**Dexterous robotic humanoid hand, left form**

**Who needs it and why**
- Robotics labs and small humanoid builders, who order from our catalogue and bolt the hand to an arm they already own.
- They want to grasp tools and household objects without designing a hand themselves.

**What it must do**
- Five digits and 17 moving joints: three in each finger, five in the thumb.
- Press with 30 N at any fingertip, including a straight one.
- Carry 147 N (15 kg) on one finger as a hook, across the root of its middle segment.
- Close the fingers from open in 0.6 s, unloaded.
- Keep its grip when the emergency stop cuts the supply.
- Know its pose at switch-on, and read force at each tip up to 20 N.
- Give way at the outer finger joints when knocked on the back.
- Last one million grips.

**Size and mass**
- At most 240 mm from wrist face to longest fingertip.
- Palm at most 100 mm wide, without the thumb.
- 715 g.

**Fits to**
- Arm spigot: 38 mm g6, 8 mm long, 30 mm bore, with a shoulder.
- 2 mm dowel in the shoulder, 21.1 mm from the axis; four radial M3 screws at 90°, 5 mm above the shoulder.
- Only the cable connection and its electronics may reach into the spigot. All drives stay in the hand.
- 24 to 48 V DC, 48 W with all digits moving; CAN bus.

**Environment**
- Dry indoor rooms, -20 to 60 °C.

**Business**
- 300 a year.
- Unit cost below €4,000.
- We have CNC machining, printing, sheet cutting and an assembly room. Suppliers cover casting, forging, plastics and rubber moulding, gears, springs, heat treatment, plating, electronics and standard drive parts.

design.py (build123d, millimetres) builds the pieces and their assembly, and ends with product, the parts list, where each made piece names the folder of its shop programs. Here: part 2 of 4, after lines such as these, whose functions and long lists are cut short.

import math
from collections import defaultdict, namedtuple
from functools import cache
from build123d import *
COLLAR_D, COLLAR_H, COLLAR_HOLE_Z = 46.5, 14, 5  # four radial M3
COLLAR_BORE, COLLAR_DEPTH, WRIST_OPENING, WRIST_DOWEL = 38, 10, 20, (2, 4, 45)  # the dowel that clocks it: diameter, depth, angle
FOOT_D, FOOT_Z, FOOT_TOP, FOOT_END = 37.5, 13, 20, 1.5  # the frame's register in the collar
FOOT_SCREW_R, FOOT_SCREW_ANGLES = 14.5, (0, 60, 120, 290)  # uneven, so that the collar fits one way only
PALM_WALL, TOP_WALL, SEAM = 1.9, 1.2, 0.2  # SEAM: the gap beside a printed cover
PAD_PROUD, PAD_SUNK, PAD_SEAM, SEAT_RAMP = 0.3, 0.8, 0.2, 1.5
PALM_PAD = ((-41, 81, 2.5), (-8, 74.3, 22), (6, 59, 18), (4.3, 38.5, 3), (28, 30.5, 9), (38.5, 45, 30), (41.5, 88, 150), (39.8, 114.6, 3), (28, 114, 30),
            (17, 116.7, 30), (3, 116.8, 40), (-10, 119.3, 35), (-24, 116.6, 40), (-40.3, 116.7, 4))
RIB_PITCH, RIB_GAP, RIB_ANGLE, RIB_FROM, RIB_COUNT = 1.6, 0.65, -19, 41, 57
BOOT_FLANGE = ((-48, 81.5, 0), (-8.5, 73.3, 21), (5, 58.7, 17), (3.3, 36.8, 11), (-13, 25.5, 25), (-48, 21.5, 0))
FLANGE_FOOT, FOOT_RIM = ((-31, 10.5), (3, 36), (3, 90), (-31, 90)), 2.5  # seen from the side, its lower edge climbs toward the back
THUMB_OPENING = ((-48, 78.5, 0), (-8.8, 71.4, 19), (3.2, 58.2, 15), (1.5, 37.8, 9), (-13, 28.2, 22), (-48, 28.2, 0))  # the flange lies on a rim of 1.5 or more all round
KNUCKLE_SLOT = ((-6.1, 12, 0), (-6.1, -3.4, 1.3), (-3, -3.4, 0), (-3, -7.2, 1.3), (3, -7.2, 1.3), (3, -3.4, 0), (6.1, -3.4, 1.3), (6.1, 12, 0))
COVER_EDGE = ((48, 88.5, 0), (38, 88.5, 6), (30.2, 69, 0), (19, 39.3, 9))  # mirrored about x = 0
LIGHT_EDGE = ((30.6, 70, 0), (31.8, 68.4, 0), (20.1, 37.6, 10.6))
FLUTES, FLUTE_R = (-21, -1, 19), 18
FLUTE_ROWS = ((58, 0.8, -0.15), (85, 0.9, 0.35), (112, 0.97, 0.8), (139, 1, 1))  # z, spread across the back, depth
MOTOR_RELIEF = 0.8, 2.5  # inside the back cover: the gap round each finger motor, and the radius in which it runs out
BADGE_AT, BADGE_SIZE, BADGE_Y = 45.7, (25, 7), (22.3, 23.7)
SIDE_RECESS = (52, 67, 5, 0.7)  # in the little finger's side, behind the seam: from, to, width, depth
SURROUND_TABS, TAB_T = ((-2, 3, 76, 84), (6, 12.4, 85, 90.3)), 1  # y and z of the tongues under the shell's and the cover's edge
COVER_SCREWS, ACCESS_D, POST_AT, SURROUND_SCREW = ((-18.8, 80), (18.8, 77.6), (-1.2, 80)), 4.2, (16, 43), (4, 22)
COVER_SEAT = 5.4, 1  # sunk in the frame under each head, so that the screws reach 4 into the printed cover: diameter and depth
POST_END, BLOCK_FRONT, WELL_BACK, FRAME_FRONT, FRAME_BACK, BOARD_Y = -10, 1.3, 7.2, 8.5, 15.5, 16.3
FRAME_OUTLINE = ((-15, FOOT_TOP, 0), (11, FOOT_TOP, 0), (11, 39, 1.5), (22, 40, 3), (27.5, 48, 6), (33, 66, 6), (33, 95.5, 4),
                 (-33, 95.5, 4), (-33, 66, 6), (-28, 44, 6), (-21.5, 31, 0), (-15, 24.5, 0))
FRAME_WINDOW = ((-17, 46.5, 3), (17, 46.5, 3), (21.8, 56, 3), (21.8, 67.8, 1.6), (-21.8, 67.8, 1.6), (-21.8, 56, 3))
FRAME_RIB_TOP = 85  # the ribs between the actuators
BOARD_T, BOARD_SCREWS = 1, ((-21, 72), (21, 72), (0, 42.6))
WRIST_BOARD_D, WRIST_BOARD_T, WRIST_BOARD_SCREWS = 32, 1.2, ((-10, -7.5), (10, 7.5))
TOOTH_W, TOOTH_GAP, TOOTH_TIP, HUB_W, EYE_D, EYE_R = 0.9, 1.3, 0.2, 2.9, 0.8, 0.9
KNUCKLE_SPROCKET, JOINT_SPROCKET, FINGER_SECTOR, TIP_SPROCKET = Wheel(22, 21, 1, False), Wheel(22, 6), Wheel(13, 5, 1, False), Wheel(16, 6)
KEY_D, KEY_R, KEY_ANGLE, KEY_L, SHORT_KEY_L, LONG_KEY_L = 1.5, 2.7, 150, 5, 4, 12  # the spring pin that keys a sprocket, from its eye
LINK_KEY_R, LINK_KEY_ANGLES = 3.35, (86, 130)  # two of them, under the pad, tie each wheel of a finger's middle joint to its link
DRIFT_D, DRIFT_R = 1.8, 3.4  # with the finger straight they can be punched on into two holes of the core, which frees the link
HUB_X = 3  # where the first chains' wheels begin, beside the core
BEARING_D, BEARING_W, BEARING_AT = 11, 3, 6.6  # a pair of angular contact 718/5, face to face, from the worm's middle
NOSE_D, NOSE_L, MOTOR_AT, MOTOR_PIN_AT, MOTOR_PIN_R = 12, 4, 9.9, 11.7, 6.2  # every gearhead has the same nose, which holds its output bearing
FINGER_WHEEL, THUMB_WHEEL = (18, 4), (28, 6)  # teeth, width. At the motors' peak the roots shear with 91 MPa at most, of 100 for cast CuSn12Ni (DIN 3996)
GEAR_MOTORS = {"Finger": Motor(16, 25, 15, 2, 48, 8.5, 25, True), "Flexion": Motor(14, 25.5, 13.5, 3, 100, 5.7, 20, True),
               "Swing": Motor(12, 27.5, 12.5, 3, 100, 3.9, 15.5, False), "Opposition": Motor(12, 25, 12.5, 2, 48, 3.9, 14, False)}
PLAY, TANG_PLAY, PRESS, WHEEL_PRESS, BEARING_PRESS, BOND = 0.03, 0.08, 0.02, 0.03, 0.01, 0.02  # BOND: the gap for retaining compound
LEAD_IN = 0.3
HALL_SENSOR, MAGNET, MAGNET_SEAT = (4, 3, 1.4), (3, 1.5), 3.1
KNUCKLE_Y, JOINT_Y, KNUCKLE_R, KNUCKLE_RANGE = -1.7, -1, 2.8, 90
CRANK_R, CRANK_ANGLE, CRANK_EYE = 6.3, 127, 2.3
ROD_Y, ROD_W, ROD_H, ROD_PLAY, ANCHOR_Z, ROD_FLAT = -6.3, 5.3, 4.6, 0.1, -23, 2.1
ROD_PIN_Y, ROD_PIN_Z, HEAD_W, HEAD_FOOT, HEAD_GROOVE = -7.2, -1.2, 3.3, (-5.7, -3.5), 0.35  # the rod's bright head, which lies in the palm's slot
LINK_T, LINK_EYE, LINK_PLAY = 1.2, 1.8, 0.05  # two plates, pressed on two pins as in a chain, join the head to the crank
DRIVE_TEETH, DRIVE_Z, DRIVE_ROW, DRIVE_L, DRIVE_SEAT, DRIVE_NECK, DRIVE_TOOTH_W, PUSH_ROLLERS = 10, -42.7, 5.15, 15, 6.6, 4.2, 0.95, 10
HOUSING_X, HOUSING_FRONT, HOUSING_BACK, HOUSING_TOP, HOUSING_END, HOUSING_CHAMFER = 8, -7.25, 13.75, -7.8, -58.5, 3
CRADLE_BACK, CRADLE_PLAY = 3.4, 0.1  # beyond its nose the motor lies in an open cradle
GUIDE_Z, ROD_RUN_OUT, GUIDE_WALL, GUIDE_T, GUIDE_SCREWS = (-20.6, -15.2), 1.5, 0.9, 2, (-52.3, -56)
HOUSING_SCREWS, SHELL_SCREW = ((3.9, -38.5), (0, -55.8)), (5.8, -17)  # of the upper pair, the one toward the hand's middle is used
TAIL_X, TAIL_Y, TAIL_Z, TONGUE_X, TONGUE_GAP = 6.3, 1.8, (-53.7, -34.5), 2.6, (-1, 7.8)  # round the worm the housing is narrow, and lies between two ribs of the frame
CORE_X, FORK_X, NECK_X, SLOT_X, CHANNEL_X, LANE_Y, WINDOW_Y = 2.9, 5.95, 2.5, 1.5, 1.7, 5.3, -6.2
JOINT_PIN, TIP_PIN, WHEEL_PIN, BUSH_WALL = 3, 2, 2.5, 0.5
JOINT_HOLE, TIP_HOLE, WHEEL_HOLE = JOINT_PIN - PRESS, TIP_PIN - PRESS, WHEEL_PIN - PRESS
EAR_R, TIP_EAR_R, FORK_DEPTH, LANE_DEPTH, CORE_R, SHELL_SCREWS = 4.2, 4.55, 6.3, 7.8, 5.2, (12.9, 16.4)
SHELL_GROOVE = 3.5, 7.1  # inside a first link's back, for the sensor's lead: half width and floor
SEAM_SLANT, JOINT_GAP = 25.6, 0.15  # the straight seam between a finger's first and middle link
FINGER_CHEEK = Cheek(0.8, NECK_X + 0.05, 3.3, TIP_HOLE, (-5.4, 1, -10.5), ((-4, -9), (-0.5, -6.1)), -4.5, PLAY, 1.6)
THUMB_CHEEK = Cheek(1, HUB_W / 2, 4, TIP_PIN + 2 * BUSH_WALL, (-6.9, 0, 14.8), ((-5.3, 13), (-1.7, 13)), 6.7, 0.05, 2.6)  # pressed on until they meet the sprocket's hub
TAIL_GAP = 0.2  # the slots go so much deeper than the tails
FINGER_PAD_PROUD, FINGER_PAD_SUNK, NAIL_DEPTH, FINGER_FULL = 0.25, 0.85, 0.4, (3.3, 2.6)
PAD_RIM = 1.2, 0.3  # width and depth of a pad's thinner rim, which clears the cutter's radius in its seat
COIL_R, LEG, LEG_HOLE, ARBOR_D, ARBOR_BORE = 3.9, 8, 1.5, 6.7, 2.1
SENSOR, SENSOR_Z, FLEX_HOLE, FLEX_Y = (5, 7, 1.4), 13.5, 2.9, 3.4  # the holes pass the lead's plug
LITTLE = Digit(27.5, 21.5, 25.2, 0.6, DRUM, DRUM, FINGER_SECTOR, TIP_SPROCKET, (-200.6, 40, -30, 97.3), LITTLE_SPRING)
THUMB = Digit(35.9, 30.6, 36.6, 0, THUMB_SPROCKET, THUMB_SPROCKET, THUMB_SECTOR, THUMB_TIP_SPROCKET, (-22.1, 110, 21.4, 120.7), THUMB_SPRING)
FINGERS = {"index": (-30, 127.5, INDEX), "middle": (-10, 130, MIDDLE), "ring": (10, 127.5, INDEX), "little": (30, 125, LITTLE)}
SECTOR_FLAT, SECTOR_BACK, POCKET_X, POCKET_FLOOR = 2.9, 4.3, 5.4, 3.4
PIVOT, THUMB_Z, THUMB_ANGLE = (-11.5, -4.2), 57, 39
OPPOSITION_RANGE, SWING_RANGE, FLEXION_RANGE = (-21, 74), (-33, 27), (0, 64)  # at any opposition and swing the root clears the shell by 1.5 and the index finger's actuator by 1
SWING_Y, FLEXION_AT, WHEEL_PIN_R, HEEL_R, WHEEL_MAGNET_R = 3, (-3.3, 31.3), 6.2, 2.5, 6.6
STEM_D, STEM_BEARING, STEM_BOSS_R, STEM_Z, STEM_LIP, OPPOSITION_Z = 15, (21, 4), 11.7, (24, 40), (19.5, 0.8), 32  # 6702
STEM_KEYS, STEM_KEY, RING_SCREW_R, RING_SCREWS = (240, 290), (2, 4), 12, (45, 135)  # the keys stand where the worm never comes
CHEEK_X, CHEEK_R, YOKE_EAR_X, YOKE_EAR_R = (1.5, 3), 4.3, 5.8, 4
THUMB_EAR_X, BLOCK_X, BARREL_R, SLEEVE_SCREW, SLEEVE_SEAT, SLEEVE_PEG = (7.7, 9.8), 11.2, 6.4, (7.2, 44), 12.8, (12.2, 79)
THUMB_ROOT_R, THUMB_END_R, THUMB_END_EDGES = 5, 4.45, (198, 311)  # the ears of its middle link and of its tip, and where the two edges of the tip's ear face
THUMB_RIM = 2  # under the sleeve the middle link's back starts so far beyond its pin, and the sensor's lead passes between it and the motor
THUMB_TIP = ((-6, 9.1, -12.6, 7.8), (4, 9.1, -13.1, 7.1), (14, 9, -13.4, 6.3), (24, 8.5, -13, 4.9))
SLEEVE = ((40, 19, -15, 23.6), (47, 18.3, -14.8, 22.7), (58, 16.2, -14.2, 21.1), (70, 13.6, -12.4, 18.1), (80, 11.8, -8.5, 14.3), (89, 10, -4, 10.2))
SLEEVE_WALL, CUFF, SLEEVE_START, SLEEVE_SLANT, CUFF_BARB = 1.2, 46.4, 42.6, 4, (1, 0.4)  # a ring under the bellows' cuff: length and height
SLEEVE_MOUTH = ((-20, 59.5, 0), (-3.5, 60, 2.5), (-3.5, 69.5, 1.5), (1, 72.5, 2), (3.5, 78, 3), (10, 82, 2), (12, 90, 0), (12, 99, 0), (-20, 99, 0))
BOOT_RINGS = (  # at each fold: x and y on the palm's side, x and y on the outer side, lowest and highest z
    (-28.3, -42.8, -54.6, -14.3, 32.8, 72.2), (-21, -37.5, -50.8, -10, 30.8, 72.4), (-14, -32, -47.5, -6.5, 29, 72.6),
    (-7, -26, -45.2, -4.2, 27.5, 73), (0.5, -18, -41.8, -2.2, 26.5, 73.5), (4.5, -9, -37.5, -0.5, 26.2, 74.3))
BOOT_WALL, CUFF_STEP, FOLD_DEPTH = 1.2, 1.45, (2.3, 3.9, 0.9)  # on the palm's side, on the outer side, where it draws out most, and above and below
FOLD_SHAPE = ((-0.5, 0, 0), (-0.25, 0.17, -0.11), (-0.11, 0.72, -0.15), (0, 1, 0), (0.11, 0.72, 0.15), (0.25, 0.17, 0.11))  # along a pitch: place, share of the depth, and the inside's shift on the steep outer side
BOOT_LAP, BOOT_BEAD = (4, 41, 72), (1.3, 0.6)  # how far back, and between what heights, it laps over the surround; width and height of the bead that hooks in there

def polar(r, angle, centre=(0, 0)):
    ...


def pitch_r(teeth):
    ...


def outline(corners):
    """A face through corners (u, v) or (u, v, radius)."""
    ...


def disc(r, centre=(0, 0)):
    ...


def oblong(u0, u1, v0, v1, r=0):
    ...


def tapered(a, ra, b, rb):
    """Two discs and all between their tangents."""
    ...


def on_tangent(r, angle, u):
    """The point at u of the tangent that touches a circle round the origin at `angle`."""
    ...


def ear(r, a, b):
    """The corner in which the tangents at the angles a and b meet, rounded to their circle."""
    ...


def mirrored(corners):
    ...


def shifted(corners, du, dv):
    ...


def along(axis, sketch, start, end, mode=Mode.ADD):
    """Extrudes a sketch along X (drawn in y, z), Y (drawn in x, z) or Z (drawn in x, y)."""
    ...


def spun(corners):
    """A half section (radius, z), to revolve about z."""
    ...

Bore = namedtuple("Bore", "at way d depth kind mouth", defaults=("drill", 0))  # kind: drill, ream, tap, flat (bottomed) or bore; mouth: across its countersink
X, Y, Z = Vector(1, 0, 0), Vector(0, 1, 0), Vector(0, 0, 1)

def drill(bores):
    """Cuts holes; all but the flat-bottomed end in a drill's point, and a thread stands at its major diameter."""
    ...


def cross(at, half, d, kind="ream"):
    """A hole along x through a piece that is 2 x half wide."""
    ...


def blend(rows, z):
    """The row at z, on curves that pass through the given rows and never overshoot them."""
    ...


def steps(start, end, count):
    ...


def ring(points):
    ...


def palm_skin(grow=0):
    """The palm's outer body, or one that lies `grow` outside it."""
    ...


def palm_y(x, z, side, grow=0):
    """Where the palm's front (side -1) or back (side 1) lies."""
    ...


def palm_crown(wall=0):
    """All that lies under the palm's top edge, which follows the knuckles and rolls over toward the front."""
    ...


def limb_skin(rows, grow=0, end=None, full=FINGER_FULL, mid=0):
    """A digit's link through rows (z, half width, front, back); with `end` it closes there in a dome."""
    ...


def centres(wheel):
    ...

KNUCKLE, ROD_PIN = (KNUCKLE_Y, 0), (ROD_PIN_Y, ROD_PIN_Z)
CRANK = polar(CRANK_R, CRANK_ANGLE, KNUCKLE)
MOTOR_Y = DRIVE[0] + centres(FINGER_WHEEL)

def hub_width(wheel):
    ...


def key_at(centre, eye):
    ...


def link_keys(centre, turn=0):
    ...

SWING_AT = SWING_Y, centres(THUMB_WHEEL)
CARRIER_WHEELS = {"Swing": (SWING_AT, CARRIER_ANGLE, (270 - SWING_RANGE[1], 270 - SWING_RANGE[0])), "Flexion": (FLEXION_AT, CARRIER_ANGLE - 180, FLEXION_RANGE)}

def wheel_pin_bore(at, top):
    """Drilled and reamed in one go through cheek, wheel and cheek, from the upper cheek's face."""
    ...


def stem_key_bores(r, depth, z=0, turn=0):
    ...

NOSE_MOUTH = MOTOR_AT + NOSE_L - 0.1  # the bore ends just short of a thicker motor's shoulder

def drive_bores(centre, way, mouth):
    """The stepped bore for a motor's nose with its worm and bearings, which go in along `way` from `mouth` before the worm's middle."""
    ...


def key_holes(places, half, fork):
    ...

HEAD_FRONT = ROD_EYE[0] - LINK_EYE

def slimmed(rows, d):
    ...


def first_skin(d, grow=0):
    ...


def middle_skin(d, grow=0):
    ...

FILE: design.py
def tip_skin(d, grow=0):
    if d is THUMB:
        return limb_skin(THUMB_TIP, grow, d.tip, (2.7, 2.4), -2)
    return limb_skin(slimmed(((-6, 7.8, -9.2, 7.4), (6, 7.35, -9.3, 6.9), (12, 6.9, -8.3, 6.3), (d.tip - 7.5, 6.4, -7.4, 5.6)), d), grow, d.tip - FINGER_PAD_PROUD, (2.8, 2.6))


def about_joint(corners, z=0):
    return shifted(corners, JOINT_Y, z)


def seam_at(d, y, below=0):
    """A point on the first link's top edge, or so far below it."""
    return y, d.first + on_tangent(EAR_R + JOINT_GAP + below, 270 + SEAM_SLANT, y - JOINT_Y)[1]


def first_profile(d):
    """Its lower edge lies on the palm when the knuckle is shut."""
    front, lift = -10.4 + d.slim / 2, 0.6 * d.slim
    return outline([(12, 7.5), (1.5, 7.5), (-2, 8.45 + lift, 8), (front, 9.8 + lift, 1.5), (*seam_at(d, front), 1.5), seam_at(d, 12)])


def pad_zone(link, d):
    """Where a link's pad lies, seen from the side."""
    if link == "first":
        return outline([(-14, 6), (-8.8, 6), (-5, 9.7 + 0.6 * d.slim, 1.5), (1.9, 8.3 + 0.6 * d.slim, 1.6), (*seam_at(d, 1.3, 0.7), 1.6), (*seam_at(d, -5, 0.7), 1.5), (-9, d.first - 5), (-14, d.first - 5)])
    if link == "middle" and d is THUMB:
        return outline([(-14, 8.6), (-8, 7.6), (1.5, 7.6, 1), (1.5, d.middle - 5.3, 1), (-7, d.middle - 6.1), (-11, d.middle - 8.6), (-14, d.middle - 8.6)])
    if link == "middle":
        return outline([(-14, 4.6), (-8, 4.6), (-4.3, 1, 2.5), (0.7, 2.7, 1.4), (-0.4, d.middle - 3.6, 1.5), (-6.5, d.middle - 6.8), (-9, d.middle - 8.3), (-14, d.middle - 8.3)])
    if d is THUMB:
        return outline([(-17, 12.4), (-13, 12.4), (-9.5, 10.8), (-1.3, 10.8, 1), (-2.4, d.tip + 2), (-17, d.tip + 2)])
    return outline([(-14, 7.1), (-0.8, 7.1, 1), (-0.2, d.tip + 2), (-14, d.tip + 2)])


SKINS = {"first": first_skin, "middle": middle_skin, "tip": tip_skin}


def middle_profile(d):
    """A finger's link has skirts at both ends. The thumb's ends under the ears of its tip, and its front gives way to them."""
    if d is THUMB:
        r, front, back = THUMB_END_R + JOINT_GAP, THUMB_END_EDGES[0] + FLEXION_RANGE[1] * d.sector.teeth / d.end.teeth, THUMB_END_EDGES[1]
        root = [(-14, 7), (-8.7, 7), (-THUMB_ROOT_R, 1.2), ear(THUMB_ROOT_R, 180, 270), ear(THUMB_ROOT_R, 270, 360), (THUMB_ROOT_R, THUMB_RIM, 1.3), (14, THUMB_RIM)]
        end = [on_tangent(r, back, 12), ear(r, front, back), on_tangent(r, front, -6.4), (-10.2, -7.9), (-14, -8.5)]
    else:
        front, back = 180 + SEAM_SLANT, 270 + SEAM_SLANT
        root = [(-14, 10), on_tangent(EAR_R, front, -9.4), ear(EAR_R, front, back), on_tangent(EAR_R, back, 12)]
        end = [(14, 1.2), (-3.25, 5.5, TIP_EAR_R), (-5.9, -4.5), (-7.6, -6.9), (-9, -7.7), (-14, -7.7)]
    return outline([*about_joint(root), *about_joint(end, d.middle)])


def chain_x(wheel):
    return HUB_X + hub_width(wheel) / 2


def fork_x(d):
    return HUB_X + hub_width(d.wheel) + 0.05


def root_fork(d):
    """Behind the lip of its window it is deeper, for the chains."""
    along("Z", oblong(-fork_x(d), fork_x(d), -16, 4.5 if d is THUMB else 5.7, 1.3), -8, FORK_DEPTH, Mode.SUBTRACT)
    if d.wheel == JOINT_SPROCKET:
        along("Z", oblong(-fork_x(d), fork_x(d), WINDOW_Y, 5.7, 1.3), 0, LANE_DEPTH, Mode.SUBTRACT)


@cache
def pad_room(link, d):
    with BuildPart() as room:
        along("X", pad_zone(link, d), -12, 12)
        add(SKINS[link](d, -FINGER_PAD_SUNK), mode=Mode.SUBTRACT)
    return room.part


@cache
def pad_form(link, d):
    with BuildPart() as form:
        add(SKINS[link](d, FINGER_PAD_PROUD))
        along("X", pad_zone(link, d), -12, 12, Mode.INTERSECT)
        if link == "first":  # at the front, a finger's pads run out to the edges of their links
            along("X", first_profile(d), -12, 12, Mode.INTERSECT)
        if link == "middle" and d is not THUMB:
            along("X", middle_profile(d), -12, 12, Mode.INTERSECT)
            root_fork(d)
    return form.part


@cache
def pad_bed(link, d):
    """What a pad's underside follows."""
    with BuildPart() as bed:
        add(SKINS[link](d, -PAD_RIM[1]))
        along("X", offset(pad_zone(link, d), -PAD_RIM[0], mode=Mode.PRIVATE).face(), -12, 12, Mode.SUBTRACT)
        add(SKINS[link](d, -FINGER_PAD_SUNK))
        if link == "tip":  # a boss of the pad bears on the sensor
            along("Y", sensor_outline(d, -0.3, 1), -16, sensor_floor(d) - SENSOR[2], Mode.SUBTRACT)
    return bed.part


@cache
def make_pad(link, d):
    with BuildPart() as pad:
        add(pad_form(link, d))
        add(pad_bed(link, d), mode=Mode.SUBTRACT)
    return pad.part


def sector_slot(d, z):
    """The core's slot for the fixed sector: its floor keys the sector, and its mouth lets the chain wind on. In a finger its end stops the sector in line with the pin."""
    end = pitch_r(d.sector.teeth) + (2.2 if d is THUMB else TOOTH_TIP + 0.1)
    along("Y", oblong(-SLOT_X, SLOT_X, z - end, z + 12, 1.3), JOINT_Y - SECTOR_FLAT, 12, Mode.SUBTRACT)
    along("X", outline(about_joint([(-SECTOR_FLAT, 1.7), (-SECTOR_FLAT, 9), (-9, 9), (-9, -1.3)], z)), -SLOT_X, SLOT_X, Mode.SUBTRACT)


def core_bores(d):
    seat = JOINT_PIN + 2 * BUSH_WALL
    return [cross(KNUCKLE, CORE_X, seat), cross((JOINT_Y, d.first), CORE_X, seat), cross(CRANK, HEAD_W / 2, TIP_PIN + 2 * BUSH_WALL),
            *[cross(polar(DRIFT_R, angle, (JOINT_Y, d.first)), CORE_X, DRIFT_D, "drill") for angle in LINK_KEY_ANGLES],
            *[Bore((0, WINDOW_Y, z), Y, 1.6, 5, "tap") for z in SHELL_SCREWS]]


@cache
def make_core(d):
    """The spine of a finger's first link, with the crank at its knuckle."""
    with BuildPart() as core:
        along("X", outline([(WINDOW_Y, d.first), (WINDOW_Y, CRANK[1]), KNUCKLE, polar(KNUCKLE_R, -15, KNUCKLE), (3.6, 9, 6), (3.6, d.first)]), -CORE_X, CORE_X)
        along("X", [tapered(KNUCKLE, KNUCKLE_R, CRANK, CRANK_EYE), disc(CORE_R, (JOINT_Y, d.first))], -CORE_X, CORE_X)
        for way in (-1, 1):  # the link's plates lie beside the crank
            along("X", [tapered(CRANK, LINK_EYE + 0.25, ROD_PIN, LINK_EYE + 0.25), oblong(-12, CRANK[0], 0, CRANK[1] + CRANK_EYE + 0.1)], way * HEAD_W / 2, way * CORE_X, Mode.SUBTRACT)
        if d.slim:  # the keys of a slimmer link stand deeper, and run in a groove
            track = Edge.make_three_point_arc(*[polar(DRIFT_R, a, (JOINT_Y, d.first)) for a in steps(LINK_KEY_ANGLES[0], LINK_KEY_ANGLES[1] + KNUCKLE_RANGE, 2)])
            for way in (-1, 1):
                along("X", Face(Wire([track]).offset_2d(DRIFT_D / 2 + 0.05)), way * (CORE_X - d.slim), way * CORE_X, Mode.SUBTRACT)
        sector_slot(d, d.first)
        drill(core_bores(d))
    return core.part


def shell_front(d):
    return -10 + d.slim / 2 + FINGER_PAD_SUNK


def shell_bores(d):
    return [Bore((0, shell_front(d) + 0.1, z), Y, 1.8, 3.2, "drill", 3) for z in SHELL_SCREWS]


@cache
def make_shell(d):
    """The first link's outside: a sleeve over the core and its two chains."""
    with BuildPart() as shell:
        add(first_skin(d))
        along("X", first_profile(d), -12, 12, Mode.INTERSECT)
        along("Z", oblong(-FORK_X - 0.05, FORK_X + 0.05, WINDOW_Y, LANE_Y + 0.3 - d.slim / 4, 1.3), 0, d.first + 1, Mode.SUBTRACT)
        along("Z", oblong(-SHELL_GROOVE[0], SHELL_GROOVE[0], 0, SHELL_GROOVE[1] - d.slim, 1.3), 0, d.first + 1, Mode.SUBTRACT)
        add(pad_room("first", d), mode=Mode.SUBTRACT)
        drill(shell_bores(d))
    return shell.part


def leg_holes(s, way):
    """x and y of the holes for the two springs' legs, in the tip (way 1) or the middle link (-1); each leg bears on the back of its hole.

    The springs are of opposite hands, with their inner legs in the tip.
    """
    shift, end = (s.fork - s.inner - LEG_HOLE) / 2 - 0.02, s.pitch * (s.coils / 2 + LEG / (math.tau * COIL_R))
    back = math.sqrt((LEG_HOLE - s.wire) ** 2 / 4 - (end - shift) ** 2)
    return [(side * ((s.fork + s.inner) / 2 - way * shift), JOINT_Y + COIL_R - back) for side in (-1, 1)]


def cheek_outline(c):
    front, back, end = c.tail
    way, neck = math.copysign(1, end), min(abs(z) for _, z in c.keys) - 1.6
    with BuildSketch() as shape:
        Circle(c.r)
        add(outline([(-c.r, 0), (front, way * neck, 1), (front, end, 1), (back, end, 1), (back, c.mouth - way * 0.5), polar(c.r, way * 30)]))
    return shape.sketch.face()


def joint_cheek_bores(c):
    keys = [*c.keys, key_at((0, 0), THUMB.eyes[3])] if c is THUMB_CHEEK else c.keys
    return [Bore((0, 0, c.t), -Z, c.hole, c.t + 0.5, "ream"), *[Bore((*p, c.t), -Z, KEY_D, c.t + 0.5) for p in keys]]


@cache
def make_joint_cheek(c):
    with BuildPart() as cheek:
        along("Z", cheek_outline(c), 0, c.t)
        drill(joint_cheek_bores(c))
    return cheek.part


def tongue_x(c):
    return c.x - c.play


def cheek_slots(c, z=0):
    """Cuts the slots for two cheeks' tails, with their pin at z, and a lead-in on the tongue between them."""
    (front, back, end), x, r = c.tail, tongue_x(c), c.slot / 2
    inward, top = math.copysign(1, end), z + c.mouth
    for way in (-1, 1):
        along("Z", tapered((way * (x + r), JOINT_Y + front), r, (way * (x + r), JOINT_Y + back), r), z, z + end + TAIL_GAP * inward, Mode.SUBTRACT)
        along("Y", outline([(way * (x - LEAD_IN), top), (way * (x + LEAD_IN), top), (way * (x + LEAD_IN), top + 2 * LEAD_IN * inward)]), JOINT_Y + front, JOINT_Y + back, Mode.SUBTRACT)


def fork_depth(d):
    """From the end joint's pin to the floor of the middle link's fork. A finger's floor lies beyond the seat of its pad."""
    return FORK_DEPTH if d is THUMB else -FINGER_CHEEK.mouth


def pocket_end(d):
    return d.middle + (-FORK_DEPTH - POCKET_FLOOR if d is THUMB else FINGER_CHEEK.tail[2])


def middle_bores(d):
    legs = [Bore((*p, d.middle - fork_depth(d)), -Z, LEG_HOLE, LEG - fork_depth(d) + 0.6) for p in leg_holes(d.spring, -1)]
    if d is THUMB:  # the sleeve covers the pin and the keys at its root
        return [cross((JOINT_Y, 0), 9.6, JOINT_HOLE), *key_holes([key_at((JOINT_Y, 0), d.eyes[1])], 9.6, fork_x(d)), cross((JOINT_Y, d.middle), d.spring.inner, TIP_HOLE), *legs]
    return [*key_holes(link_keys((JOINT_Y, 0)), 8 - d.slim, fork_x(d)), *key_holes(about_joint(FINGER_CHEEK.keys, d.middle), 7.7 - d.slim, 0), *legs]


@cache
def make_middle_link(d):
    """A fork at each end, and a pocket and a channel between them for the end joint's chain and the sensor's lead."""
    lane, s, floor, back = LANE_Y + (1.8 if d is THUMB else 0), d.spring, d.middle - fork_depth(d), JOINT_Y + 5
    with BuildPart() as link:
        add(middle_skin(d))
        along("X", middle_profile(d), -12, 12, Mode.INTERSECT)
        root_fork(d)
        if d is THUMB:  # two inner ears carry the end joint's pin
            r, gap, edge = THUMB_END_R + JOINT_GAP, NECK_X + 0.05, THUMB_END_EDGES[1] - 360
            shape = [(-r, -FORK_DEPTH), (7, -FORK_DEPTH), on_tangent(r, edge, 7), (*ear(r, edge, 12)[:2], 1.3), ear(r, 12, 90), ear(r, 90, 180)]
            for way in (-1, 1):
                along("X", outline(about_joint(shape, d.middle)), way * gap, way * s.inner)
            along("Z", [oblong(x0, x1, -16, back, 1.3) for x0, x1 in ((-s.fork, -s.inner), (-gap, gap), (s.inner, s.fork))], floor, d.middle + 8, Mode.SUBTRACT)
            along("Z", oblong(-CHANNEL_X, CHANNEL_X, WINDOW_Y, lane, 1.55), -8, d.middle + 8, Mode.SUBTRACT)
        else:  # the walls of the channel are the cheeks' tongue
            along("Z", oblong(-s.fork, s.fork, -16, back, 1.3), floor, d.middle + 8, Mode.SUBTRACT)
            along("Z", oblong(-CHANNEL_X, CHANNEL_X, WINDOW_Y, lane, 1.55), -8, d.middle + 8, Mode.SUBTRACT)
            along("Z", oblong(-CHANNEL_X, CHANNEL_X, -16, 0), d.middle - FORK_DEPTH, floor, Mode.SUBTRACT)  # the chain lies open down to the lip
            cheek_slots(FINGER_CHEEK, d.middle)
        along("Z", oblong(d.slim - POCKET_X, POCKET_X - d.slim, WINDOW_Y - 1.8 * (d is THUMB), lane, 3.1), 0, pocket_end(d), Mode.SUBTRACT)
        add(pad_room("middle", d), mode=Mode.SUBTRACT)
        drill(middle_bores(d))
    return link.part


def sensor_floor(d):
    return -10.2 if d is THUMB else -4.9 + 0.75 * d.slim


def sensor_z(d):
    return SENSOR_Z + (6 if d is THUMB else 0)


def sensor_outline(d, grow, r):
    w, h = SENSOR[0] / 2 + grow, SENSOR[1] / 2 + grow
    return oblong(-w, w, sensor_z(d) - h, sensor_z(d) + h, r)


def flex_y(d):
    return FLEX_Y - d.slim / 2


def tip_slot(d):
    """How deep the slot for the tip's sprocket goes; the thumb's ends on the cheeks' tongue."""
    return THUMB_CHEEK.mouth if d is THUMB else FORK_DEPTH - 0.2


THUMB_TIP_FLOOR = 5  # over the springs and the middle link's ears


def tip_bores(d):
    y, z, start = flex_y(d), sensor_z(d) - 2, THUMB_TIP_FLOOR if d is THUMB else 3
    pins = key_holes(about_joint(THUMB_CHEEK.keys), 8.3, 0) if d is THUMB else [cross((JOINT_Y, 0), NECK_X, TIP_PIN + 2 * BUSH_WALL), cross(key_at((JOINT_Y, 0), d.eyes[3]), NECK_X, KEY_D, "drill")]
    return [*pins, *[Bore((*p, start), Z, LEG_HOLE, LEG + 0.6 - start) for p in leg_holes(d.spring, 1)],
            Bore((0, y, tip_slot(d)), Z, FLEX_HOLE, z - tip_slot(d) + (1.2 if d is THUMB else 0.3)), Bore((0, sensor_floor(d), z), Y, FLEX_HOLE - 0.1, y - sensor_floor(d) - 0.3)]

@cache
def make_tip(d):
    with BuildPart() as recess:  # the nail
        along("Y", oblong(-4.7 + d.slim, 4.7 - d.slim, d.tip - 11.3, d.tip - 1.2, 3), 0, 12)
        add(tip_skin(d, -NAIL_DEPTH), mode=Mode.SUBTRACT)
    with BuildPart() as tip:
        add(tip_skin(d))
        along("X", outline(about_joint([(14, 1.35), (1, 4.75), (-1, 4.95), (-8.5, 6.3), (-16, 6.3), (-16, d.tip + 2), (14, d.tip + 2)])), -12, 12, Mode.INTERSECT)
        along("X", outline(about_joint([(-4.3, 6.5), (-4.3, -4.3, 4.3), (4.3, -4.3, 4.3), (4.3, 6.5)])), -NECK_X, NECK_X)
        along("Z", oblong(-SLOT_X, SLOT_X, -18, LANE_Y - d.slim / 2, 1.3), -8, tip_slot(d), Mode.SUBTRACT)
        add([pad_room("tip", d), recess.part], mode=Mode.SUBTRACT)
        along("Y", sensor_outline(d, 0.1, 1.3), -16, sensor_floor(d), Mode.SUBTRACT)
        drill(tip_bores(d))
    return tip.part


@cache
def make_thumb_tip():
    """Its two round ears close over the end joint."""
    d, r, (front, back) = THUMB, THUMB_END_R, THUMB_END_EDGES
    with BuildPart() as tip:
        add(tip_skin(d))
        along("X", outline(about_joint([on_tangent(r, back, 12), ear(r, front, back), (*on_tangent(r, front, -6.3), 4), (-12.3, 11.4), (-16, 11.6), (-16, d.tip + 2), (12, d.tip + 2)])), -12, 12, Mode.INTERSECT)
        along("Z", oblong(-d.spring.fork, d.spring.fork, -18, JOINT_Y + 5, 1.3), -8, THUMB_TIP_FLOOR, Mode.SUBTRACT)
        along("Z", oblong(-4.6, 4.6, 0, 5.7, 1.55), -8, 1, Mode.SUBTRACT)  # the roots of the middle link's ears
        along("Z", oblong(-NECK_X, NECK_X, JOINT_Y + THUMB_CHEEK.tail[0] - 1.6, LANE_Y, 1.55), -8, tip_slot(d), Mode.SUBTRACT)
        cheek_slots(THUMB_CHEEK)
        add(pad_room("tip", d), mode=Mode.SUBTRACT)
        along("Y", sensor_outline(d, 0.1, 1.3), -16, sensor_floor(d), Mode.SUBTRACT)
        drill(tip_bores(d))
    return tip.part


# ---- Thumb root

THUMB_FRAME = Plane((*PIVOT, THUMB_Z), x_dir=(*polar(1, THUMB_ANGLE + 90), 0), z_dir=(*polar(-1, THUMB_ANGLE), 0)).location
THUMB_MOTOR_Y, SWING_Z, OPPOSITION_Y = FLEXION_AT[0] + centres(THUMB_WHEEL), THUMB_Z - SWING_AT[0], PIVOT[1] + centres(THUMB_WHEEL)
THUMB_JOINT_Z, CORE_FACE = FLEXION_AT[1] + THUMB.first, THUMB_MOTOR_Y - 6.3
WHEEL_PINS = [polar(WHEEL_PIN_R, heel, axis) for axis, heel, _ in CARRIER_WHEELS.values()]
SWING_SENSOR, FLEXION_SENSOR_X = (SWING_AT[0], SWING_AT[1] - WHEEL_MAGNET_R), 5  # beside the two wheels
YOKE_R, YOKE_FLANGE, YOKE_NECK, YOKE_TOP, YOKE_MAGNET = STEM_D / 2, 17, SWING_Z - MOTOR_AT, SWING_Z + 11.2, (42.6, 1)  # the magnet's height and depth
YOKE_TURN = THUMB_ANGLE + 90
OPPOSITION_SENSOR = (polar(STEM_BOSS_R, THUMB_ANGLE + sum(OPPOSITION_RANGE) / 2, PIVOT)[0], FRAME_FRONT - HALL_SENSOR[1] / 2, STEM_Z[1] + STEM_LIP[1])


def yoke_bores():
    return [*drive_bores((0, 0, SWING_Z), Z, SWING_Z - STEM_Z[0]), cross((SWING_AT[1], SWING_Z), YOKE_EAR_X, JOINT_PIN + 2 * BUSH_WALL),
            cross((MOTOR_PIN_R, SWING_Z - MOTOR_PIN_AT), YOKE_FLANGE / 2, TIP_HOLE), *stem_key_bores(STEM_D / 2 + 0.1, 2, OPPOSITION_Z, YOKE_TURN),
            Bore((0, -YOKE_FLANGE / 2, YOKE_MAGNET[0]), Y, MAGNET_SEAT, YOKE_MAGNET[1], "flat")]


@cache
def make_thumb_yoke():
    """Turns about z, with the thumb along +y; the swing motor stands in its hollow stem."""
    (low, high), y, nose = STEM_Z, SWING_SENSOR[1], (SWING_AT[1], SWING_Z)
    r, slot = (STEM_D + BEARING_PRESS) / 2, THUMB_WHEEL[1] / 2 + 0.1
    with BuildPart() as yoke:
        revolve(spun([(0, low), (r - LEAD_IN, low), (r, low + LEAD_IN), (r, high), (YOKE_FLANGE / 2, high), (YOKE_FLANGE / 2, YOKE_NECK), (YOKE_R, YOKE_NECK), (YOKE_R, YOKE_TOP), (0, YOKE_TOP)]), Axis.Z)
        along("X", [outline([(0, YOKE_NECK), (YOKE_FLANGE / 2 + 0.3, YOKE_NECK), polar(YOKE_EAR_R, -48, nose), polar(YOKE_EAR_R, 56, nose), (4.6, YOKE_TOP), (0, YOKE_TOP)]), disc(YOKE_EAR_R, nose)], -YOKE_EAR_X, YOKE_EAR_X)
        along("X", outline([(4.6, YOKE_TOP), polar(YOKE_EAR_R, 56, nose), (20, YOKE_TOP)]), -YOKE_R, YOKE_R, Mode.SUBTRACT)
        for reach, floor in ((12, 6.4), (8.2, 4.9), (6.4, 3)):  # the wheel
            along("Y", oblong(-slot, slot, SWING_Z - min(reach, MOTOR_AT), SWING_Z + reach, 1.3), floor, 20, Mode.SUBTRACT)
        along("X", oblong(y - 1.6, y + 1.6, SWING_Z - 2.1, SWING_Z + 2.1, 1.3), YOKE_EAR_X - HALL_SENSOR[2], YOKE_R, Mode.SUBTRACT)  # the sensor
        drill(yoke_bores())
    return yoke.part


CHEEK_T = CHEEK_X[1] - CHEEK_X[0]


def cheek_bores():
    """For the two axes' pins and the sprocket's key. They go through both cheeks of a carrier at once, one lying on the other."""
    holes = [(SWING_AT, JOINT_HOLE, "ream"), (FLEXION_AT, JOINT_HOLE, "ream"), (key_at(FLEXION_AT, THUMB.eyes[0]), KEY_D, "drill")]
    return [Bore((*p, CHEEK_T), -Z, d, 2 * CHEEK_T + 0.5, kind) for p, d, kind in holes]


def cheek_pin_bores():
    return [wheel_pin_bore(p, CHEEK_T) for p in WHEEL_PINS]


def carrier_cheek_outline():
    """A scallop in its back clears the barrel of the flexion worm."""
    with BuildSketch() as shape:
        add(tapered(SWING_AT, CHEEK_R, FLEXION_AT, CHEEK_R))
        add(disc(8.2, (11.8, 23.5)), mode=Mode.SUBTRACT)
    return shape.sketch.face()


@cache
def make_carrier_cheek():
    """Two cheeks, sunk in the two worm wheels and pinned to them, make the thumb's carrier."""
    with BuildPart() as cheek:
        along("Z", carrier_cheek_outline(), 0, CHEEK_T)
        drill([*cheek_bores(), *cheek_pin_bores()])
    return cheek.part


def thumb_core_bores():
    seat, z = JOINT_PIN + 2 * BUSH_WALL, FLEXION_AT[1]
    return [*drive_bores((0, THUMB_MOTOR_Y, z), -Z, NOSE_MOUTH), cross(FLEXION_AT, THUMB_EAR_X[1], seat), cross((JOINT_Y, THUMB_JOINT_Z), CORE_X, seat),
            *[Bore((way * BLOCK_X, THUMB_MOTOR_Y - MOTOR_PIN_R, z + MOTOR_PIN_AT), -X * way, TIP_HOLE, BLOCK_X + 0.5, "ream") for way in (-1, 1)],
            *[Bore((way * BLOCK_X, *SLEEVE_SCREW), -X * way, 2, 4.6, "tap") for way in (-1, 1)]]


CORE_BLOCK = 2.2, THUMB_MOTOR_Y  # front and back of the block that joins the thumb core's ears


@cache
def make_thumb_core():
    """The thumb's first segment: a round barrel holds the flexion worm, two ears straddle the carrier, and a spine leads on to the middle joint."""
    y, (axis, z), slot, motor = THUMB_MOTOR_Y, FLEXION_AT, THUMB_WHEEL[1] / 2 + 0.4, GEAR_MOTORS["Flexion"].d / 2 + CRADLE_PLAY
    (inner, outer), (front, back), tail, shoulder, end = THUMB_EAR_X, CORE_BLOCK, z - 11.2, z + NOSE_MOUTH, z + 18
    chin = [(front, z + 9.7), (CORE_FACE, z + 7.7)]
    with BuildPart() as core:
        revolve(Pos(0, y) * spun([(0, tail), (BARREL_R - 1.2, tail), (BARREL_R, tail + 1.2), (BARREL_R, z + 5), (motor, z + 9), (motor, shoulder), (0, shoulder)]), Axis((0, y, 0), Z))
        along("X", outline([(CORE_FACE, z - 3), (CORE_FACE + 2, z - 3), (back, z + 9.7), (back, end), (front, end), *chin]), -outer, outer)
        along("X", oblong(front, back, z + 9.7, end), -BLOCK_X, BLOCK_X)
        for way in (-1, 1):
            along("X", outline([(CORE_FACE + 1, z - 3), (axis - 3.8, z - 3.9, 3.7), (axis - 3.8, z + 6.2, 3.7), (CORE_FACE + 1, z + 11)]), way * inner, way * outer)
        along("X", outline([(y - motor, z + 9.7), (y - motor, THUMB_JOINT_Z), (WINDOW_Y, THUMB_JOINT_Z), (-5, z + 18, 4), (-0.5, z + 11)]), -CORE_X, CORE_X)
        along("X", disc(y - motor - JOINT_Y, (JOINT_Y, THUMB_JOINT_Z)), -CORE_X, CORE_X)
        along("X", disc(CORE_R, (JOINT_Y, THUMB_JOINT_Z)) & oblong(-12, JOINT_Y, 0, 99), -CORE_X, CORE_X)
        along("Z", disc(motor, (0, y)), shoulder, end, Mode.SUBTRACT)
        for reach, floor in ((7.9, axis + 8.4), (6.7, axis + 10.8)):  # the wheel
            along("Y", oblong(-slot, slot, z - reach, z + reach, 1.3), -8, floor, Mode.SUBTRACT)
        along("Y", oblong(0, FLEXION_SENSOR_X + 1.6, z - 2.1, z + 2.1, 1.3), 0, CORE_FACE + HALL_SENSOR[2], Mode.SUBTRACT)  # the sensor
        sector_slot(THUMB, THUMB_JOINT_Z)
        drill(thumb_core_bores())
    return core.part


def sleeve_skin(grow=0):
    return limb_skin(SLEEVE, grow, None, (2.15, 2), 3.7)


def sleeve_slice(grow, start, end, slant=0):
    return sleeve_skin(grow).intersect(Solid.make_box(60, 60, end - start, Plane((-30, -30, 0))).moved(Pos(0, 0, start) * Rot(-slant, 0, 0)))


@cache
def sleeve_wall():
    """Its boss straddles the core's block, so that it can't turn on its screw, which lies under the lip of the bellows."""
    (y, z), (front, back), side = SLEEVE_SCREW, CORE_BLOCK, BLOCK_X
    with BuildPart() as outer:
        add(sleeve_skin())
        along("X", oblong(-30, 30, CUFF, 99), -30, 30, Mode.INTERSECT)
        add(sleeve_slice(-CUFF_STEP, SLEEVE_START, CUFF + 2.5, SLEEVE_SLANT))  # shorter toward the palm, which it nears as the thumb swings up
        add(sleeve_slice(CUFF_BARB[1] - CUFF_STEP, SLEEVE_START, SLEEVE_START + CUFF_BARB[0], SLEEVE_SLANT))
    with BuildPart() as room:
        add(sleeve_skin(-SLEEVE_WALL - 0.2))
        along("X", oblong(-30, 30, CUFF + 1.4, 99), -30, 30, Mode.INTERSECT)
        add(sleeve_slice(-CUFF_STEP - SLEEVE_WALL, SLEEVE[0][0] + 0.5, CUFF + 2.5))
        along("X", oblong(front - 1.4, back + 1.4, z - 2, z + 4.5, 1), side - 1.2, 30, Mode.SUBTRACT)
        along("X", oblong(front - 0.1, back + 0.1, z - 3, z + 5), 0, side)
        along("X", disc(2.2, SLEEVE_PEG), 0, 30, Mode.SUBTRACT)
    with BuildPart() as half:
        add(outer.part)
        add(room.part, mode=Mode.SUBTRACT)
        along("X", outline(SLEEVE_MOUTH), -30, 30, Mode.SUBTRACT)
        along("X", oblong(-30, 30, 30, 99), -30, SEAM / 2, Mode.SUBTRACT)
        drill([Bore((20, y, z), -X, 4.1, 20 - SLEEVE_SEAT, "flat"), Bore((20, y, z), -X, 2.3, 11, "flat")])
    return half.part


@cache
def make_sleeve(side):
    """Half of the cover of the thumb's first segment; a peg lines the halves up at their far end."""
    with BuildPart() as half:
        if side > 0:
            add(sleeve_wall())
            along("X", disc(1.1, SLEEVE_PEG), -2, 1)
        else:
            mirror(sleeve_wall(), Plane.YZ)
            along("X", disc(1.1 + SEAM / 2, SLEEVE_PEG), -2.4, 0, Mode.SUBTRACT)
    return half.part


def boot_ring(row, inset):
    """An upright oval through a row of BOOT_RINGS."""
    near, far, (z0, z1) = Vector(*row[:2]), Vector(*row[2:4]), row[4:]
    across = (near - far).normalized()
    near, far = near - across * inset[0], far + across * inset[1]
    return ring([(near + far) / 2 + (near - far) * c / 2 + Z * ((z0 + z1) / 2 + s * ((z1 - z0) / 2 - inset[2])) for c, s in (polar(1, a) for a in steps(-90, 270, 16)[:-1])])


@cache
def boot_body(wall=0):
    """The bellows' outside, or with `wall` its inside: a fold between each two rings."""
    _, w, y0, y1 = blend(SLEEVE, CUFF)
    near, far = ((THUMB_FRAME * Pos(way * w, 0, CUFF)).position for way in (-1, 1))
    rows = [(k, *row) for k, row in enumerate([(near.X, near.Y, far.X, far.Y, THUMB_Z - y1, THUMB_Z - y0), *BOOT_RINGS])]
    places = [(-0.25, 0, 0), (0, 0, 0), (0.25, 0, 0), *[(k + t, fold * (1.2 - k / 10), flank) for k in range(1, len(BOOT_RINGS)) for t, fold, flank in FOLD_SHAPE],
              *[(len(BOOT_RINGS) + t, 0, 0) for t in (-0.5, -0.25, 0, 0.25)[:4 if wall else 3]]]
    sections = []
    for t, fold, flank in places:
        row, outer = blend(rows, t)[1:], blend(rows, t + flank * bool(wall))[3:5]
        sections.append(boot_ring([*row[:2], *outer, *row[4:]], [wall + fold * depth for depth in FOLD_DEPTH]))
    return Solid.make_loft(sections)


@cache
def flange_room():
    with BuildPart() as room:
        along("Y", outline(BOOT_FLANGE), -30, 1)
        along("X", outline(FLANGE_FOOT), -50, 10, Mode.INTERSECT)
        add(palm_skin(-PAD_SUNK), mode=Mode.SUBTRACT)
    return room.part


def lap_outline(play=0, width=BOOT_LAP[0] + 1):
    back, low, high = BOOT_LAP
    return oblong(back - width - play, back + play, low - play, high + play, 0.5)


@cache
def boot_seat(play=0):
    """What the bellows' flange lies on, with a groove for its bead."""
    with BuildPart() as bead:
        along("X", lap_outline(play, BOOT_BEAD[0]), -50, -30)
        add(palm_skin(-PAD_SUNK - BOOT_BEAD[1] - play), mode=Mode.SUBTRACT)
    with BuildPart() as seat:
        add(palm_skin(-PAD_SUNK - play))
        add(bead.part, mode=Mode.SUBTRACT)
    return seat.part


@cache
def bellows_form():
    with BuildPart() as flange:
        along("Y", outline(BOOT_FLANGE), -30, -0.15)
        along("X", outline(FLANGE_FOOT), -50, 10, Mode.INTERSECT)
        along("X", lap_outline(), -48, -30)
    with BuildPart() as form:
        add(palm_skin(PAD_PROUD))
        add(flange.part, mode=Mode.INTERSECT)
        add(boot_body())
        add(Solid.make_box(50, 50, 9, Plane((-25, -21, CUFF))).moved(THUMB_FRAME), mode=Mode.SUBTRACT)
    return form.part


@cache
def make_bellows():
    with BuildPart() as bellows:
        add(bellows_form())
        add(boot_seat(), mode=Mode.SUBTRACT)
        add(boot_body(BOOT_WALL + 0.1), mode=Mode.SUBTRACT)
    return bellows.part


# ---- Palm

def foot_screws():
    return [polar(FOOT_SCREW_R, a) for a in FOOT_SCREW_ANGLES]


def collar_section():
    r, bore = COLLAR_D / 2, COLLAR_BORE / 2
    return [(bore + 0.4, 0), (r - 0.3, 0), (r, 0.3), (r, COLLAR_H - 0.3), (r - 0.3, COLLAR_H), (FOOT_D / 2, COLLAR_H), (FOOT_D / 2, FOOT_Z),
            (WRIST_OPENING / 2, FOOT_Z), (WRIST_OPENING / 2, COLLAR_DEPTH), (bore, COLLAR_DEPTH), (bore, 0.4)]


def collar_bores():
    return [*[Bore((*polar(COLLAR_D / 2, a), COLLAR_HOLE_Z), Vector(polar(-1, a)), 3, 6, "tap") for a in (0, 90, 180, 270)],
            *[Bore((*p, COLLAR_DEPTH), Z, 3.4, 4, "drill", 6.8) for p in foot_screws()], *[Bore((*p, COLLAR_DEPTH), Z, 2, 4.4, "tap") for p in WRIST_BOARD_SCREWS],
            Bore((*polar((COLLAR_D + COLLAR_BORE) / 4, WRIST_DOWEL[2]), 0), Z, *WRIST_DOWEL[:2], "ream")]


@cache
def make_wrist_collar():
    with BuildPart() as collar:
        revolve(spun(collar_section()), Axis.Z)
        drill(collar_bores())
    return collar.part


def housing_screws(x, z):
    return [(x - math.copysign(u, x), z + v) for u, v in HOUSING_SCREWS]


def ring_screws():
    """Their heads keep the lower stem bearing in."""
    return [polar(RING_SCREW_R, a, PIVOT) for a in RING_SCREWS]


def frame_bores():
    (x, y), (low, high), (lip, lip_t) = PIVOT, STEM_Z, STEM_LIP
    return [*drive_bores((x, OPPOSITION_Y, OPPOSITION_Z), -X, 11 - x),
            Bore((x, y, low), Z, STEM_BEARING[0] + BOND, high - low, "bore"), Bore((x, y, low), Z, lip, high - low + lip_t + 0.5, "flat"),
            Bore((x + MOTOR_PIN_AT, OPPOSITION_Y - MOTOR_PIN_R, high + lip_t), -Z, TIP_HOLE, high - low + lip_t + 1, "ream"),
            *[Bore((*p, FOOT_Z), Z, 3, 7.2, "tap") for p in foot_screws()], *[Bore((*p, low), Z, 2, 3.9, "tap") for p in ring_screws()],
            *[Bore((u, FRAME_BACK, v), -Y, 2.2, 2.6, "drill", 4.5) for fx, fz, _ in FINGERS.values() for u, v in housing_screws(fx, fz)],
            *[Bore((x, FRAME_FRONT, z), Y, 2.2, FRAME_BACK - FRAME_FRONT + 0.3) for x, z in COVER_SCREWS],
            *[Bore((x, FRAME_FRONT, z), Y, *COVER_SEAT, "flat") for x, z in COVER_SCREWS],
            Bore((SURROUND_SCREW[0], BOARD_Y, SURROUND_SCREW[1]), -Y, 2.2, BOARD_Y - WELL_BACK + 0.3),
            *[Bore((x, BOARD_Y, z), -Y, 2, 5, "tap") for x, z in BOARD_SCREWS], Bore((POST_AT[0], POST_END, POST_AT[1]), Y, 2, 7, "tap")]


@cache
def make_palm_frame():
    """A foot in the collar, the thumb's bearing block with its motor's bore, and a plate that carries the four finger actuators."""
    (x, y), (low, high) = PIVOT, STEM_Z
    boss, top = STEM_BOSS_R, high + STEM_LIP[1]
    with BuildPart() as frame:
        along("Y", outline(FRAME_OUTLINE), FRAME_FRONT, FRAME_BACK)
        along("Y", oblong(-40, 40, FRAME_RIB_TOP, 110), 0, HOUSING_BACK, Mode.SUBTRACT)
        for half, end in ((TAIL_X + 0.05, TAIL_Z[0]), (TONGUE_X + 0.3, HOUSING_END + 0.5)):
            along("Y", [oblong(fx - half - 3 * (name == "index"), fx + half + 3 * (name == "little"), fz + end - 1.4, 110, 1.6) for name, (fx, fz, _) in FINGERS.items()],
                  0, HOUSING_BACK, Mode.SUBTRACT)  # the outer pockets run out through the edge
        along("Y", outline(FRAME_WINDOW), 0, 20, Mode.SUBTRACT)
        along("Y", [outline([(-11, FOOT_TOP), (11, FOOT_TOP), (11, 38.8), (2.6, 38.8), (2.6, BOARD_SCREWS[-1][1]), (-2.6, BOARD_SCREWS[-1][1]), (-2.6, 38.8), (-11, 38.8)]), *[disc(2.6, p) for p in BOARD_SCREWS]], HOUSING_BACK, BOARD_Y)
        along("Y", outline([(-17.5, FOOT_TOP), (11, FOOT_TOP), (11, top), (x - boss, top), (x - boss, low), (-17.5, low)]), BLOCK_FRONT, FRAME_FRONT)
        along("Y", outline([(-11, low + 1.2), (-11, 38.8), (x - boss + 0.4, 38.8), (x - boss + 0.4, low + 4.5), (x - boss + 2.6, low + 1.2)]), FRAME_FRONT, 12.5)  # round the far worm bearing
        along("X", disc(BEARING_D / 2 + 0.9, (OPPOSITION_Y, OPPOSITION_Z)), x - boss + 0.4, -11)
        along("Z", outline([(x - boss, y + 6.5), (x - boss, y - boss, boss), (x + boss, y - boss, boss), (x + boss, y + 6.5)]), low, top)
        along("Y", disc(2.6, POST_AT), POST_END, FRAME_FRONT)
        along("Z", disc((FOOT_D - 2 * PLAY) / 2), FOOT_Z, FOOT_TOP)
        along("X", oblong(BOARD_Y, 30, 0, 30), -30, 30, Mode.SUBTRACT)
        along("Z", [oblong(-8, 8.5, -9, WELL_BACK, 3.2), oblong(-20, FOOT_END, -20, -5), disc(boss + 0.2, PIVOT), tapered(PIVOT, 2.1, polar(RING_SCREW_R, RING_SCREWS[1], PIVOT), 2.1)], 0, low, Mode.SUBTRACT)
        for reach, floor in ((20, BLOCK_FRONT), (9.4, 3.5), (7.7, 6.6)):  # the wheel
            along("Y", oblong(x - reach, x + min(reach, 14), low + STEM_BEARING[1], high - STEM_BEARING[1], 2.1), -20, floor, Mode.SUBTRACT)
        drill(frame_bores())
    return frame.part


@cache
def palm_wall(side):
    """The front (-1) or back (1) half of the palm's wall, open at the knuckles."""
    with BuildPart() as room:
        add(palm_skin(-PALM_WALL))
        add(palm_crown(TOP_WALL), mode=Mode.INTERSECT)
    with BuildPart() as wall:
        add(palm_skin())
        add(palm_crown(), mode=Mode.INTERSECT)
        along("X", oblong(0, 30 * side, COLLAR_H, 150), -50, 50, Mode.INTERSECT)
        add(room.part, mode=Mode.SUBTRACT)
        for x, z, _ in FINGERS.values():
            if side < 0:
                along("Y", outline(shifted(KNUCKLE_SLOT, x, z)), -20, 1, Mode.SUBTRACT)
            else:
                along("Z", oblong(x + KNUCKLE_SLOT[0][0], x - KNUCKLE_SLOT[0][0], -5, LANE_Y + 0.4), z, z + 12, Mode.SUBTRACT)
    return wall.part


def palm_screws():
    """x and z, the y of the face that takes the screw, and the radius of the shell's boss."""
    return [(*POST_AT, POST_END, 2.8), *[(FINGERS[f][0] + SHELL_SCREW[0], FINGERS[f][1] + SHELL_SCREW[1], HOUSING_FRONT, 1.95) for f in ("index", "ring")]]


def palm_seat(x, z):
    """The y at which a screw's head lies under the pad."""
    return round(palm_y(x, z, -1) + PAD_SUNK + 0.35, 1)


def palm_bores():
    return [Bore((x, palm_seat(x, z) - 0.25, z), Y, 2.2, face - palm_seat(x, z) + 0.7, "drill", 5) for x, z, face, _ in palm_screws()]


def access_bores():
    """Under the pad, for the back cover's screws."""
    return [Bore((x, palm_seat(x, z) - 0.6, z), Y, ACCESS_D, PALM_WALL) for x, z in COVER_SCREWS]


@cache
def seat_cutter():
    """Ramps down to the pad's seat all round, so that a ball mill leaves nothing in the corner."""
    rim, rows = outline(PALM_PAD).outer_wire(), []
    way = math.copysign(1, (rim @ 0 - Face(rim).center()).cross(rim % 0).Z)
    for t in steps(0, 1, 180)[:-1]:
        top, foot = (rim @ t + Z.cross(rim % t) * way * inset for inset in (-PAD_SEAM, SEAT_RAMP - PAD_SEAM))
        top, foot = (Vector(p.X, palm_y(p.X, p.Y, -1, grow), p.Y) for p, grow in ((top, 0), (foot, -PAD_SUNK)))
        top, foot = top + (top - foot) / 4, foot + (foot - top) / 4
        rows.append((Vector(top.X, -30, top.Z), top, foot, Vector(foot.X, 0, foot.Z)))
    return Solid.make_loft([ring(list(points)) for points in zip(*rows)], ruled=True)


@cache
def palm_pad_room():
    with BuildPart() as room:
        add(seat_cutter())
        add(palm_skin(-PAD_SUNK), mode=Mode.SUBTRACT)
    return room.part


@cache
def make_palm_shell():
    with BuildPart() as opening:
        along("Y", outline(THUMB_OPENING), -30, 1)
        along("X", outline(shifted(FLANGE_FOOT, 0, FOOT_RIM)), -50, 10, Mode.INTERSECT)
    with BuildPart() as shell:
        add(palm_wall(-1))
        for x, z, face, r in palm_screws():
            along("Y", disc(r, (x, z)), palm_y(x, z, -1) + 1.5, face)
        along("Z", disc(STEM_BOSS_R + 0.2, PIVOT), STEM_Z[0] - 1, STEM_Z[1] + STEM_LIP[1], Mode.SUBTRACT)
        along("Y", [oblong(x - 3.3, x + 3.3, z + GUIDE_Z[1] - 1, z - 4, 1.3) for x, z, _ in FINGERS.values()], ROD_Y + HEAD_FRONT - 0.3, 0, Mode.SUBTRACT)  # the rods' heads and links
        along("Y", [oblong(x - 6.1, x + 6.1, z - 6.2, z - 1, 1.3) for x, z, d in FINGERS.values() if d is not LITTLE], -8.9, 0, Mode.SUBTRACT)  # the chains on the knuckles
        add(palm_pad_room(), mode=Mode.SUBTRACT)
        add(flange_room(), mode=Mode.SUBTRACT)
        add(opening.part, mode=Mode.SUBTRACT)
        drill([*palm_bores(), *access_bores()])
    return shell.part


def groove(a, b):
    """The V between two ribs of the palm pad, from a to b as seen from the front."""
    sections = []
    for t in steps(0, 1, 12):
        x, z, _ = a + (b - a) * (0.5 * t + 0.25 * (1 - math.cos(math.pi * t)))
        p = Vector(x, palm_y(x, z, -1), z)
        out = Vector(palm_y(x + 0.01, z, -1) - p.Y, -0.01, 0).normalized()
        sections.append(Wire.make_polygon([p - out * 0.15, p + out * 0.75 + Z * RIB_GAP, p + out * 0.75 - Z * RIB_GAP]))
    return Solid.make_loft(sections)


@cache
def palm_pad_grooves():
    field, reach = offset(outline(PALM_PAD), -SEAT_RAMP + PAD_SEAM - 0.1).face(), Vector(polar(60, RIB_ANGLE))
    lines = [Edge.make_line(Vector(0, z) - reach, Vector(0, z) + reach) for z in (RIB_FROM + k * RIB_PITCH for k in range(RIB_COUNT))]
    runs = [edge for line in lines for edge in (field.intersect(line) or []) if edge.length > 4]
    return [groove(edge @ 0, edge @ 1) for edge in runs]


@cache
def palm_pad_form():
    with BuildPart() as form:
        add(palm_skin(PAD_PROUD))
        along("Y", outline(PALM_PAD), -30, -1, Mode.INTERSECT)
    return form.part


@cache
def make_palm_pad():
    with BuildPart() as pad:
        add(palm_pad_form())
        add(palm_pad_room(), mode=Mode.INTERSECT)
        add(palm_pad_grooves(), mode=Mode.SUBTRACT, clean=False)
    return pad.part


def cover_zone():
    return outline([(48, 150), *mirrored(COVER_EDGE), (-48, 150)])


def light_zone():
    inner = mirrored(COVER_EDGE[2:])
    return outline([*mirrored(LIGHT_EDGE), *reversed(inner)])

def flute(x):
    """The cutter of one of the three shallow flutes between the fingers."""
    rows = [(x * spread, z, depth) for z, spread, depth in FLUTE_ROWS]
    return Solid.make_loft([Wire.make_circle(FLUTE_R, Plane((x, palm_y(x, z, 1) + FLUTE_R - depth, z), x_dir=(0, 1, 0))) for x, z, depth in rows])


def cover_bores():
    return [Bore((x, FRAME_BACK, z), Y, 1.6, 4.4, "flat") for x, z in COVER_SCREWS]


def badge_outline(play=0):
    w, h = BADGE_SIZE[0] / 2 - play, BADGE_SIZE[1] / 2 - play
    return oblong(-w, w, BADGE_AT - h, BADGE_AT + h, h)


@cache
def make_back_cover():
    m, (gap, run_out) = GEAR_MOTORS["Finger"], MOTOR_RELIEF
    r, end = m.d / 2 + gap, MOTOR_AT + m.length + run_out
    with BuildPart() as cover:
        add(palm_wall(1))
        along("Y", cover_zone(), -1, 30, Mode.INTERSECT)
        along("X", oblong(SEAM, 30, 0, 150), -50, 50, Mode.INTERSECT)  # the seam to the palm shell
        for x, z in COVER_SCREWS:
            along("Y", disc(2.6, (x, z)), FRAME_BACK, palm_y(x, z, 1) - 1.2)
        for x in FLUTES:
            add(flute(x), mode=Mode.SUBTRACT)
        for x, z, _ in FINGERS.values():
            revolve(Pos(x, MOTOR_Y, z + DRIVE_Z) * spun([(0, MOTOR_AT), (r, MOTOR_AT), (r, end, run_out), (0, end)]), Axis((x, MOTOR_Y, 0), Z), mode=Mode.SUBTRACT)
        along("Y", badge_outline(), BADGE_Y[0], 30, Mode.SUBTRACT)
        drill(cover_bores())
    return cover.part


def grown(face, gap):
    return Face(face.outer_wire().offset_2d(gap))


@cache
def surround_tabs():
    """Tongues at the top of both arms, which the palm shell and the back cover close over."""
    with BuildPart() as roots:
        add(palm_skin(SEAM - PALM_WALL))
        along("X", oblong(SEAM, 30, 0, COVER_EDGE[0][1] - 1), -50, 50, Mode.INTERSECT)
    with BuildPart() as tabs:
        add([roots.part, palm_skin(-SEAM - PALM_WALL)])
        along("X", [oblong(*tab) for tab in SURROUND_TABS], -50, 50, Mode.INTERSECT)
        add(palm_skin(-SEAM - PALM_WALL - TAB_T), mode=Mode.SUBTRACT)
    return tabs.part


@cache
def make_surround():
    (x, z), (low, high, width, depth) = SURROUND_SCREW, SIDE_RECESS
    with BuildPart() as recess:
        along("X", oblong(-5, width, low, high, 0.8), 0, 50)
        add(palm_skin(-depth), mode=Mode.SUBTRACT)
    with BuildPart() as backing:  # the wall is thicker under the recess and the bellows' lap
        add(palm_skin(SEAM - PALM_WALL))
        along("X", oblong(0, width + 1.5, BOOT_LAP[1] - 1.5, BOOT_LAP[2] + 1.5), -50, 50, Mode.INTERSECT)
        add(palm_skin(-SEAM - PALM_WALL - TAB_T), mode=Mode.SUBTRACT)
    with BuildPart() as rebate:
        along("X", lap_outline(SEAM / 2), -50, -30)
        add(boot_seat(BOND), mode=Mode.SUBTRACT)
    with BuildPart() as surround:
        add([palm_wall(1), backing.part])
        along("X", oblong(SEAM, 30, COLLAR_H + SEAM, 150), -50, 50, Mode.INTERSECT)
        along("Y", grown(cover_zone(), SEAM), -1, 30, Mode.SUBTRACT)
        along("Y", grown(light_zone(), SEAM), -1, 30, Mode.SUBTRACT)
        add(surround_tabs())
        add([recess.part, rebate.part], mode=Mode.SUBTRACT)
        along("X", disc(NOSE_D / 2 + 0.3, (OPPOSITION_Y, OPPOSITION_Z)), 0, PIVOT[0] + MOTOR_AT + GEAR_MOTORS["Opposition"].length + 0.3, Mode.SUBTRACT)  # the opposition motor's end
        along("Y", disc(2.4, (x, z)), BOARD_Y, palm_y(x, z, 1) - 1.2)
        drill([Bore((x, BOARD_Y, z), Y, 1.6, 5.4, "flat")])
    return surround.part


@cache
def make_light_guide():
    with BuildPart() as guide:
        add(palm_wall(1))
        along("Y", light_zone(), -1, 30, Mode.INTERSECT)
        along("Y", grown(cover_zone(), SEAM / 2), -1, 30, Mode.SUBTRACT)  # for the glue
    return guide.part


@cache
def make_badge():
    with BuildPart() as badge:
        along("Y", badge_outline(0.1), *BADGE_Y)
        chamfer(badge.edges().group_by(Axis.Y)[-1], 0.3)
    return badge.part
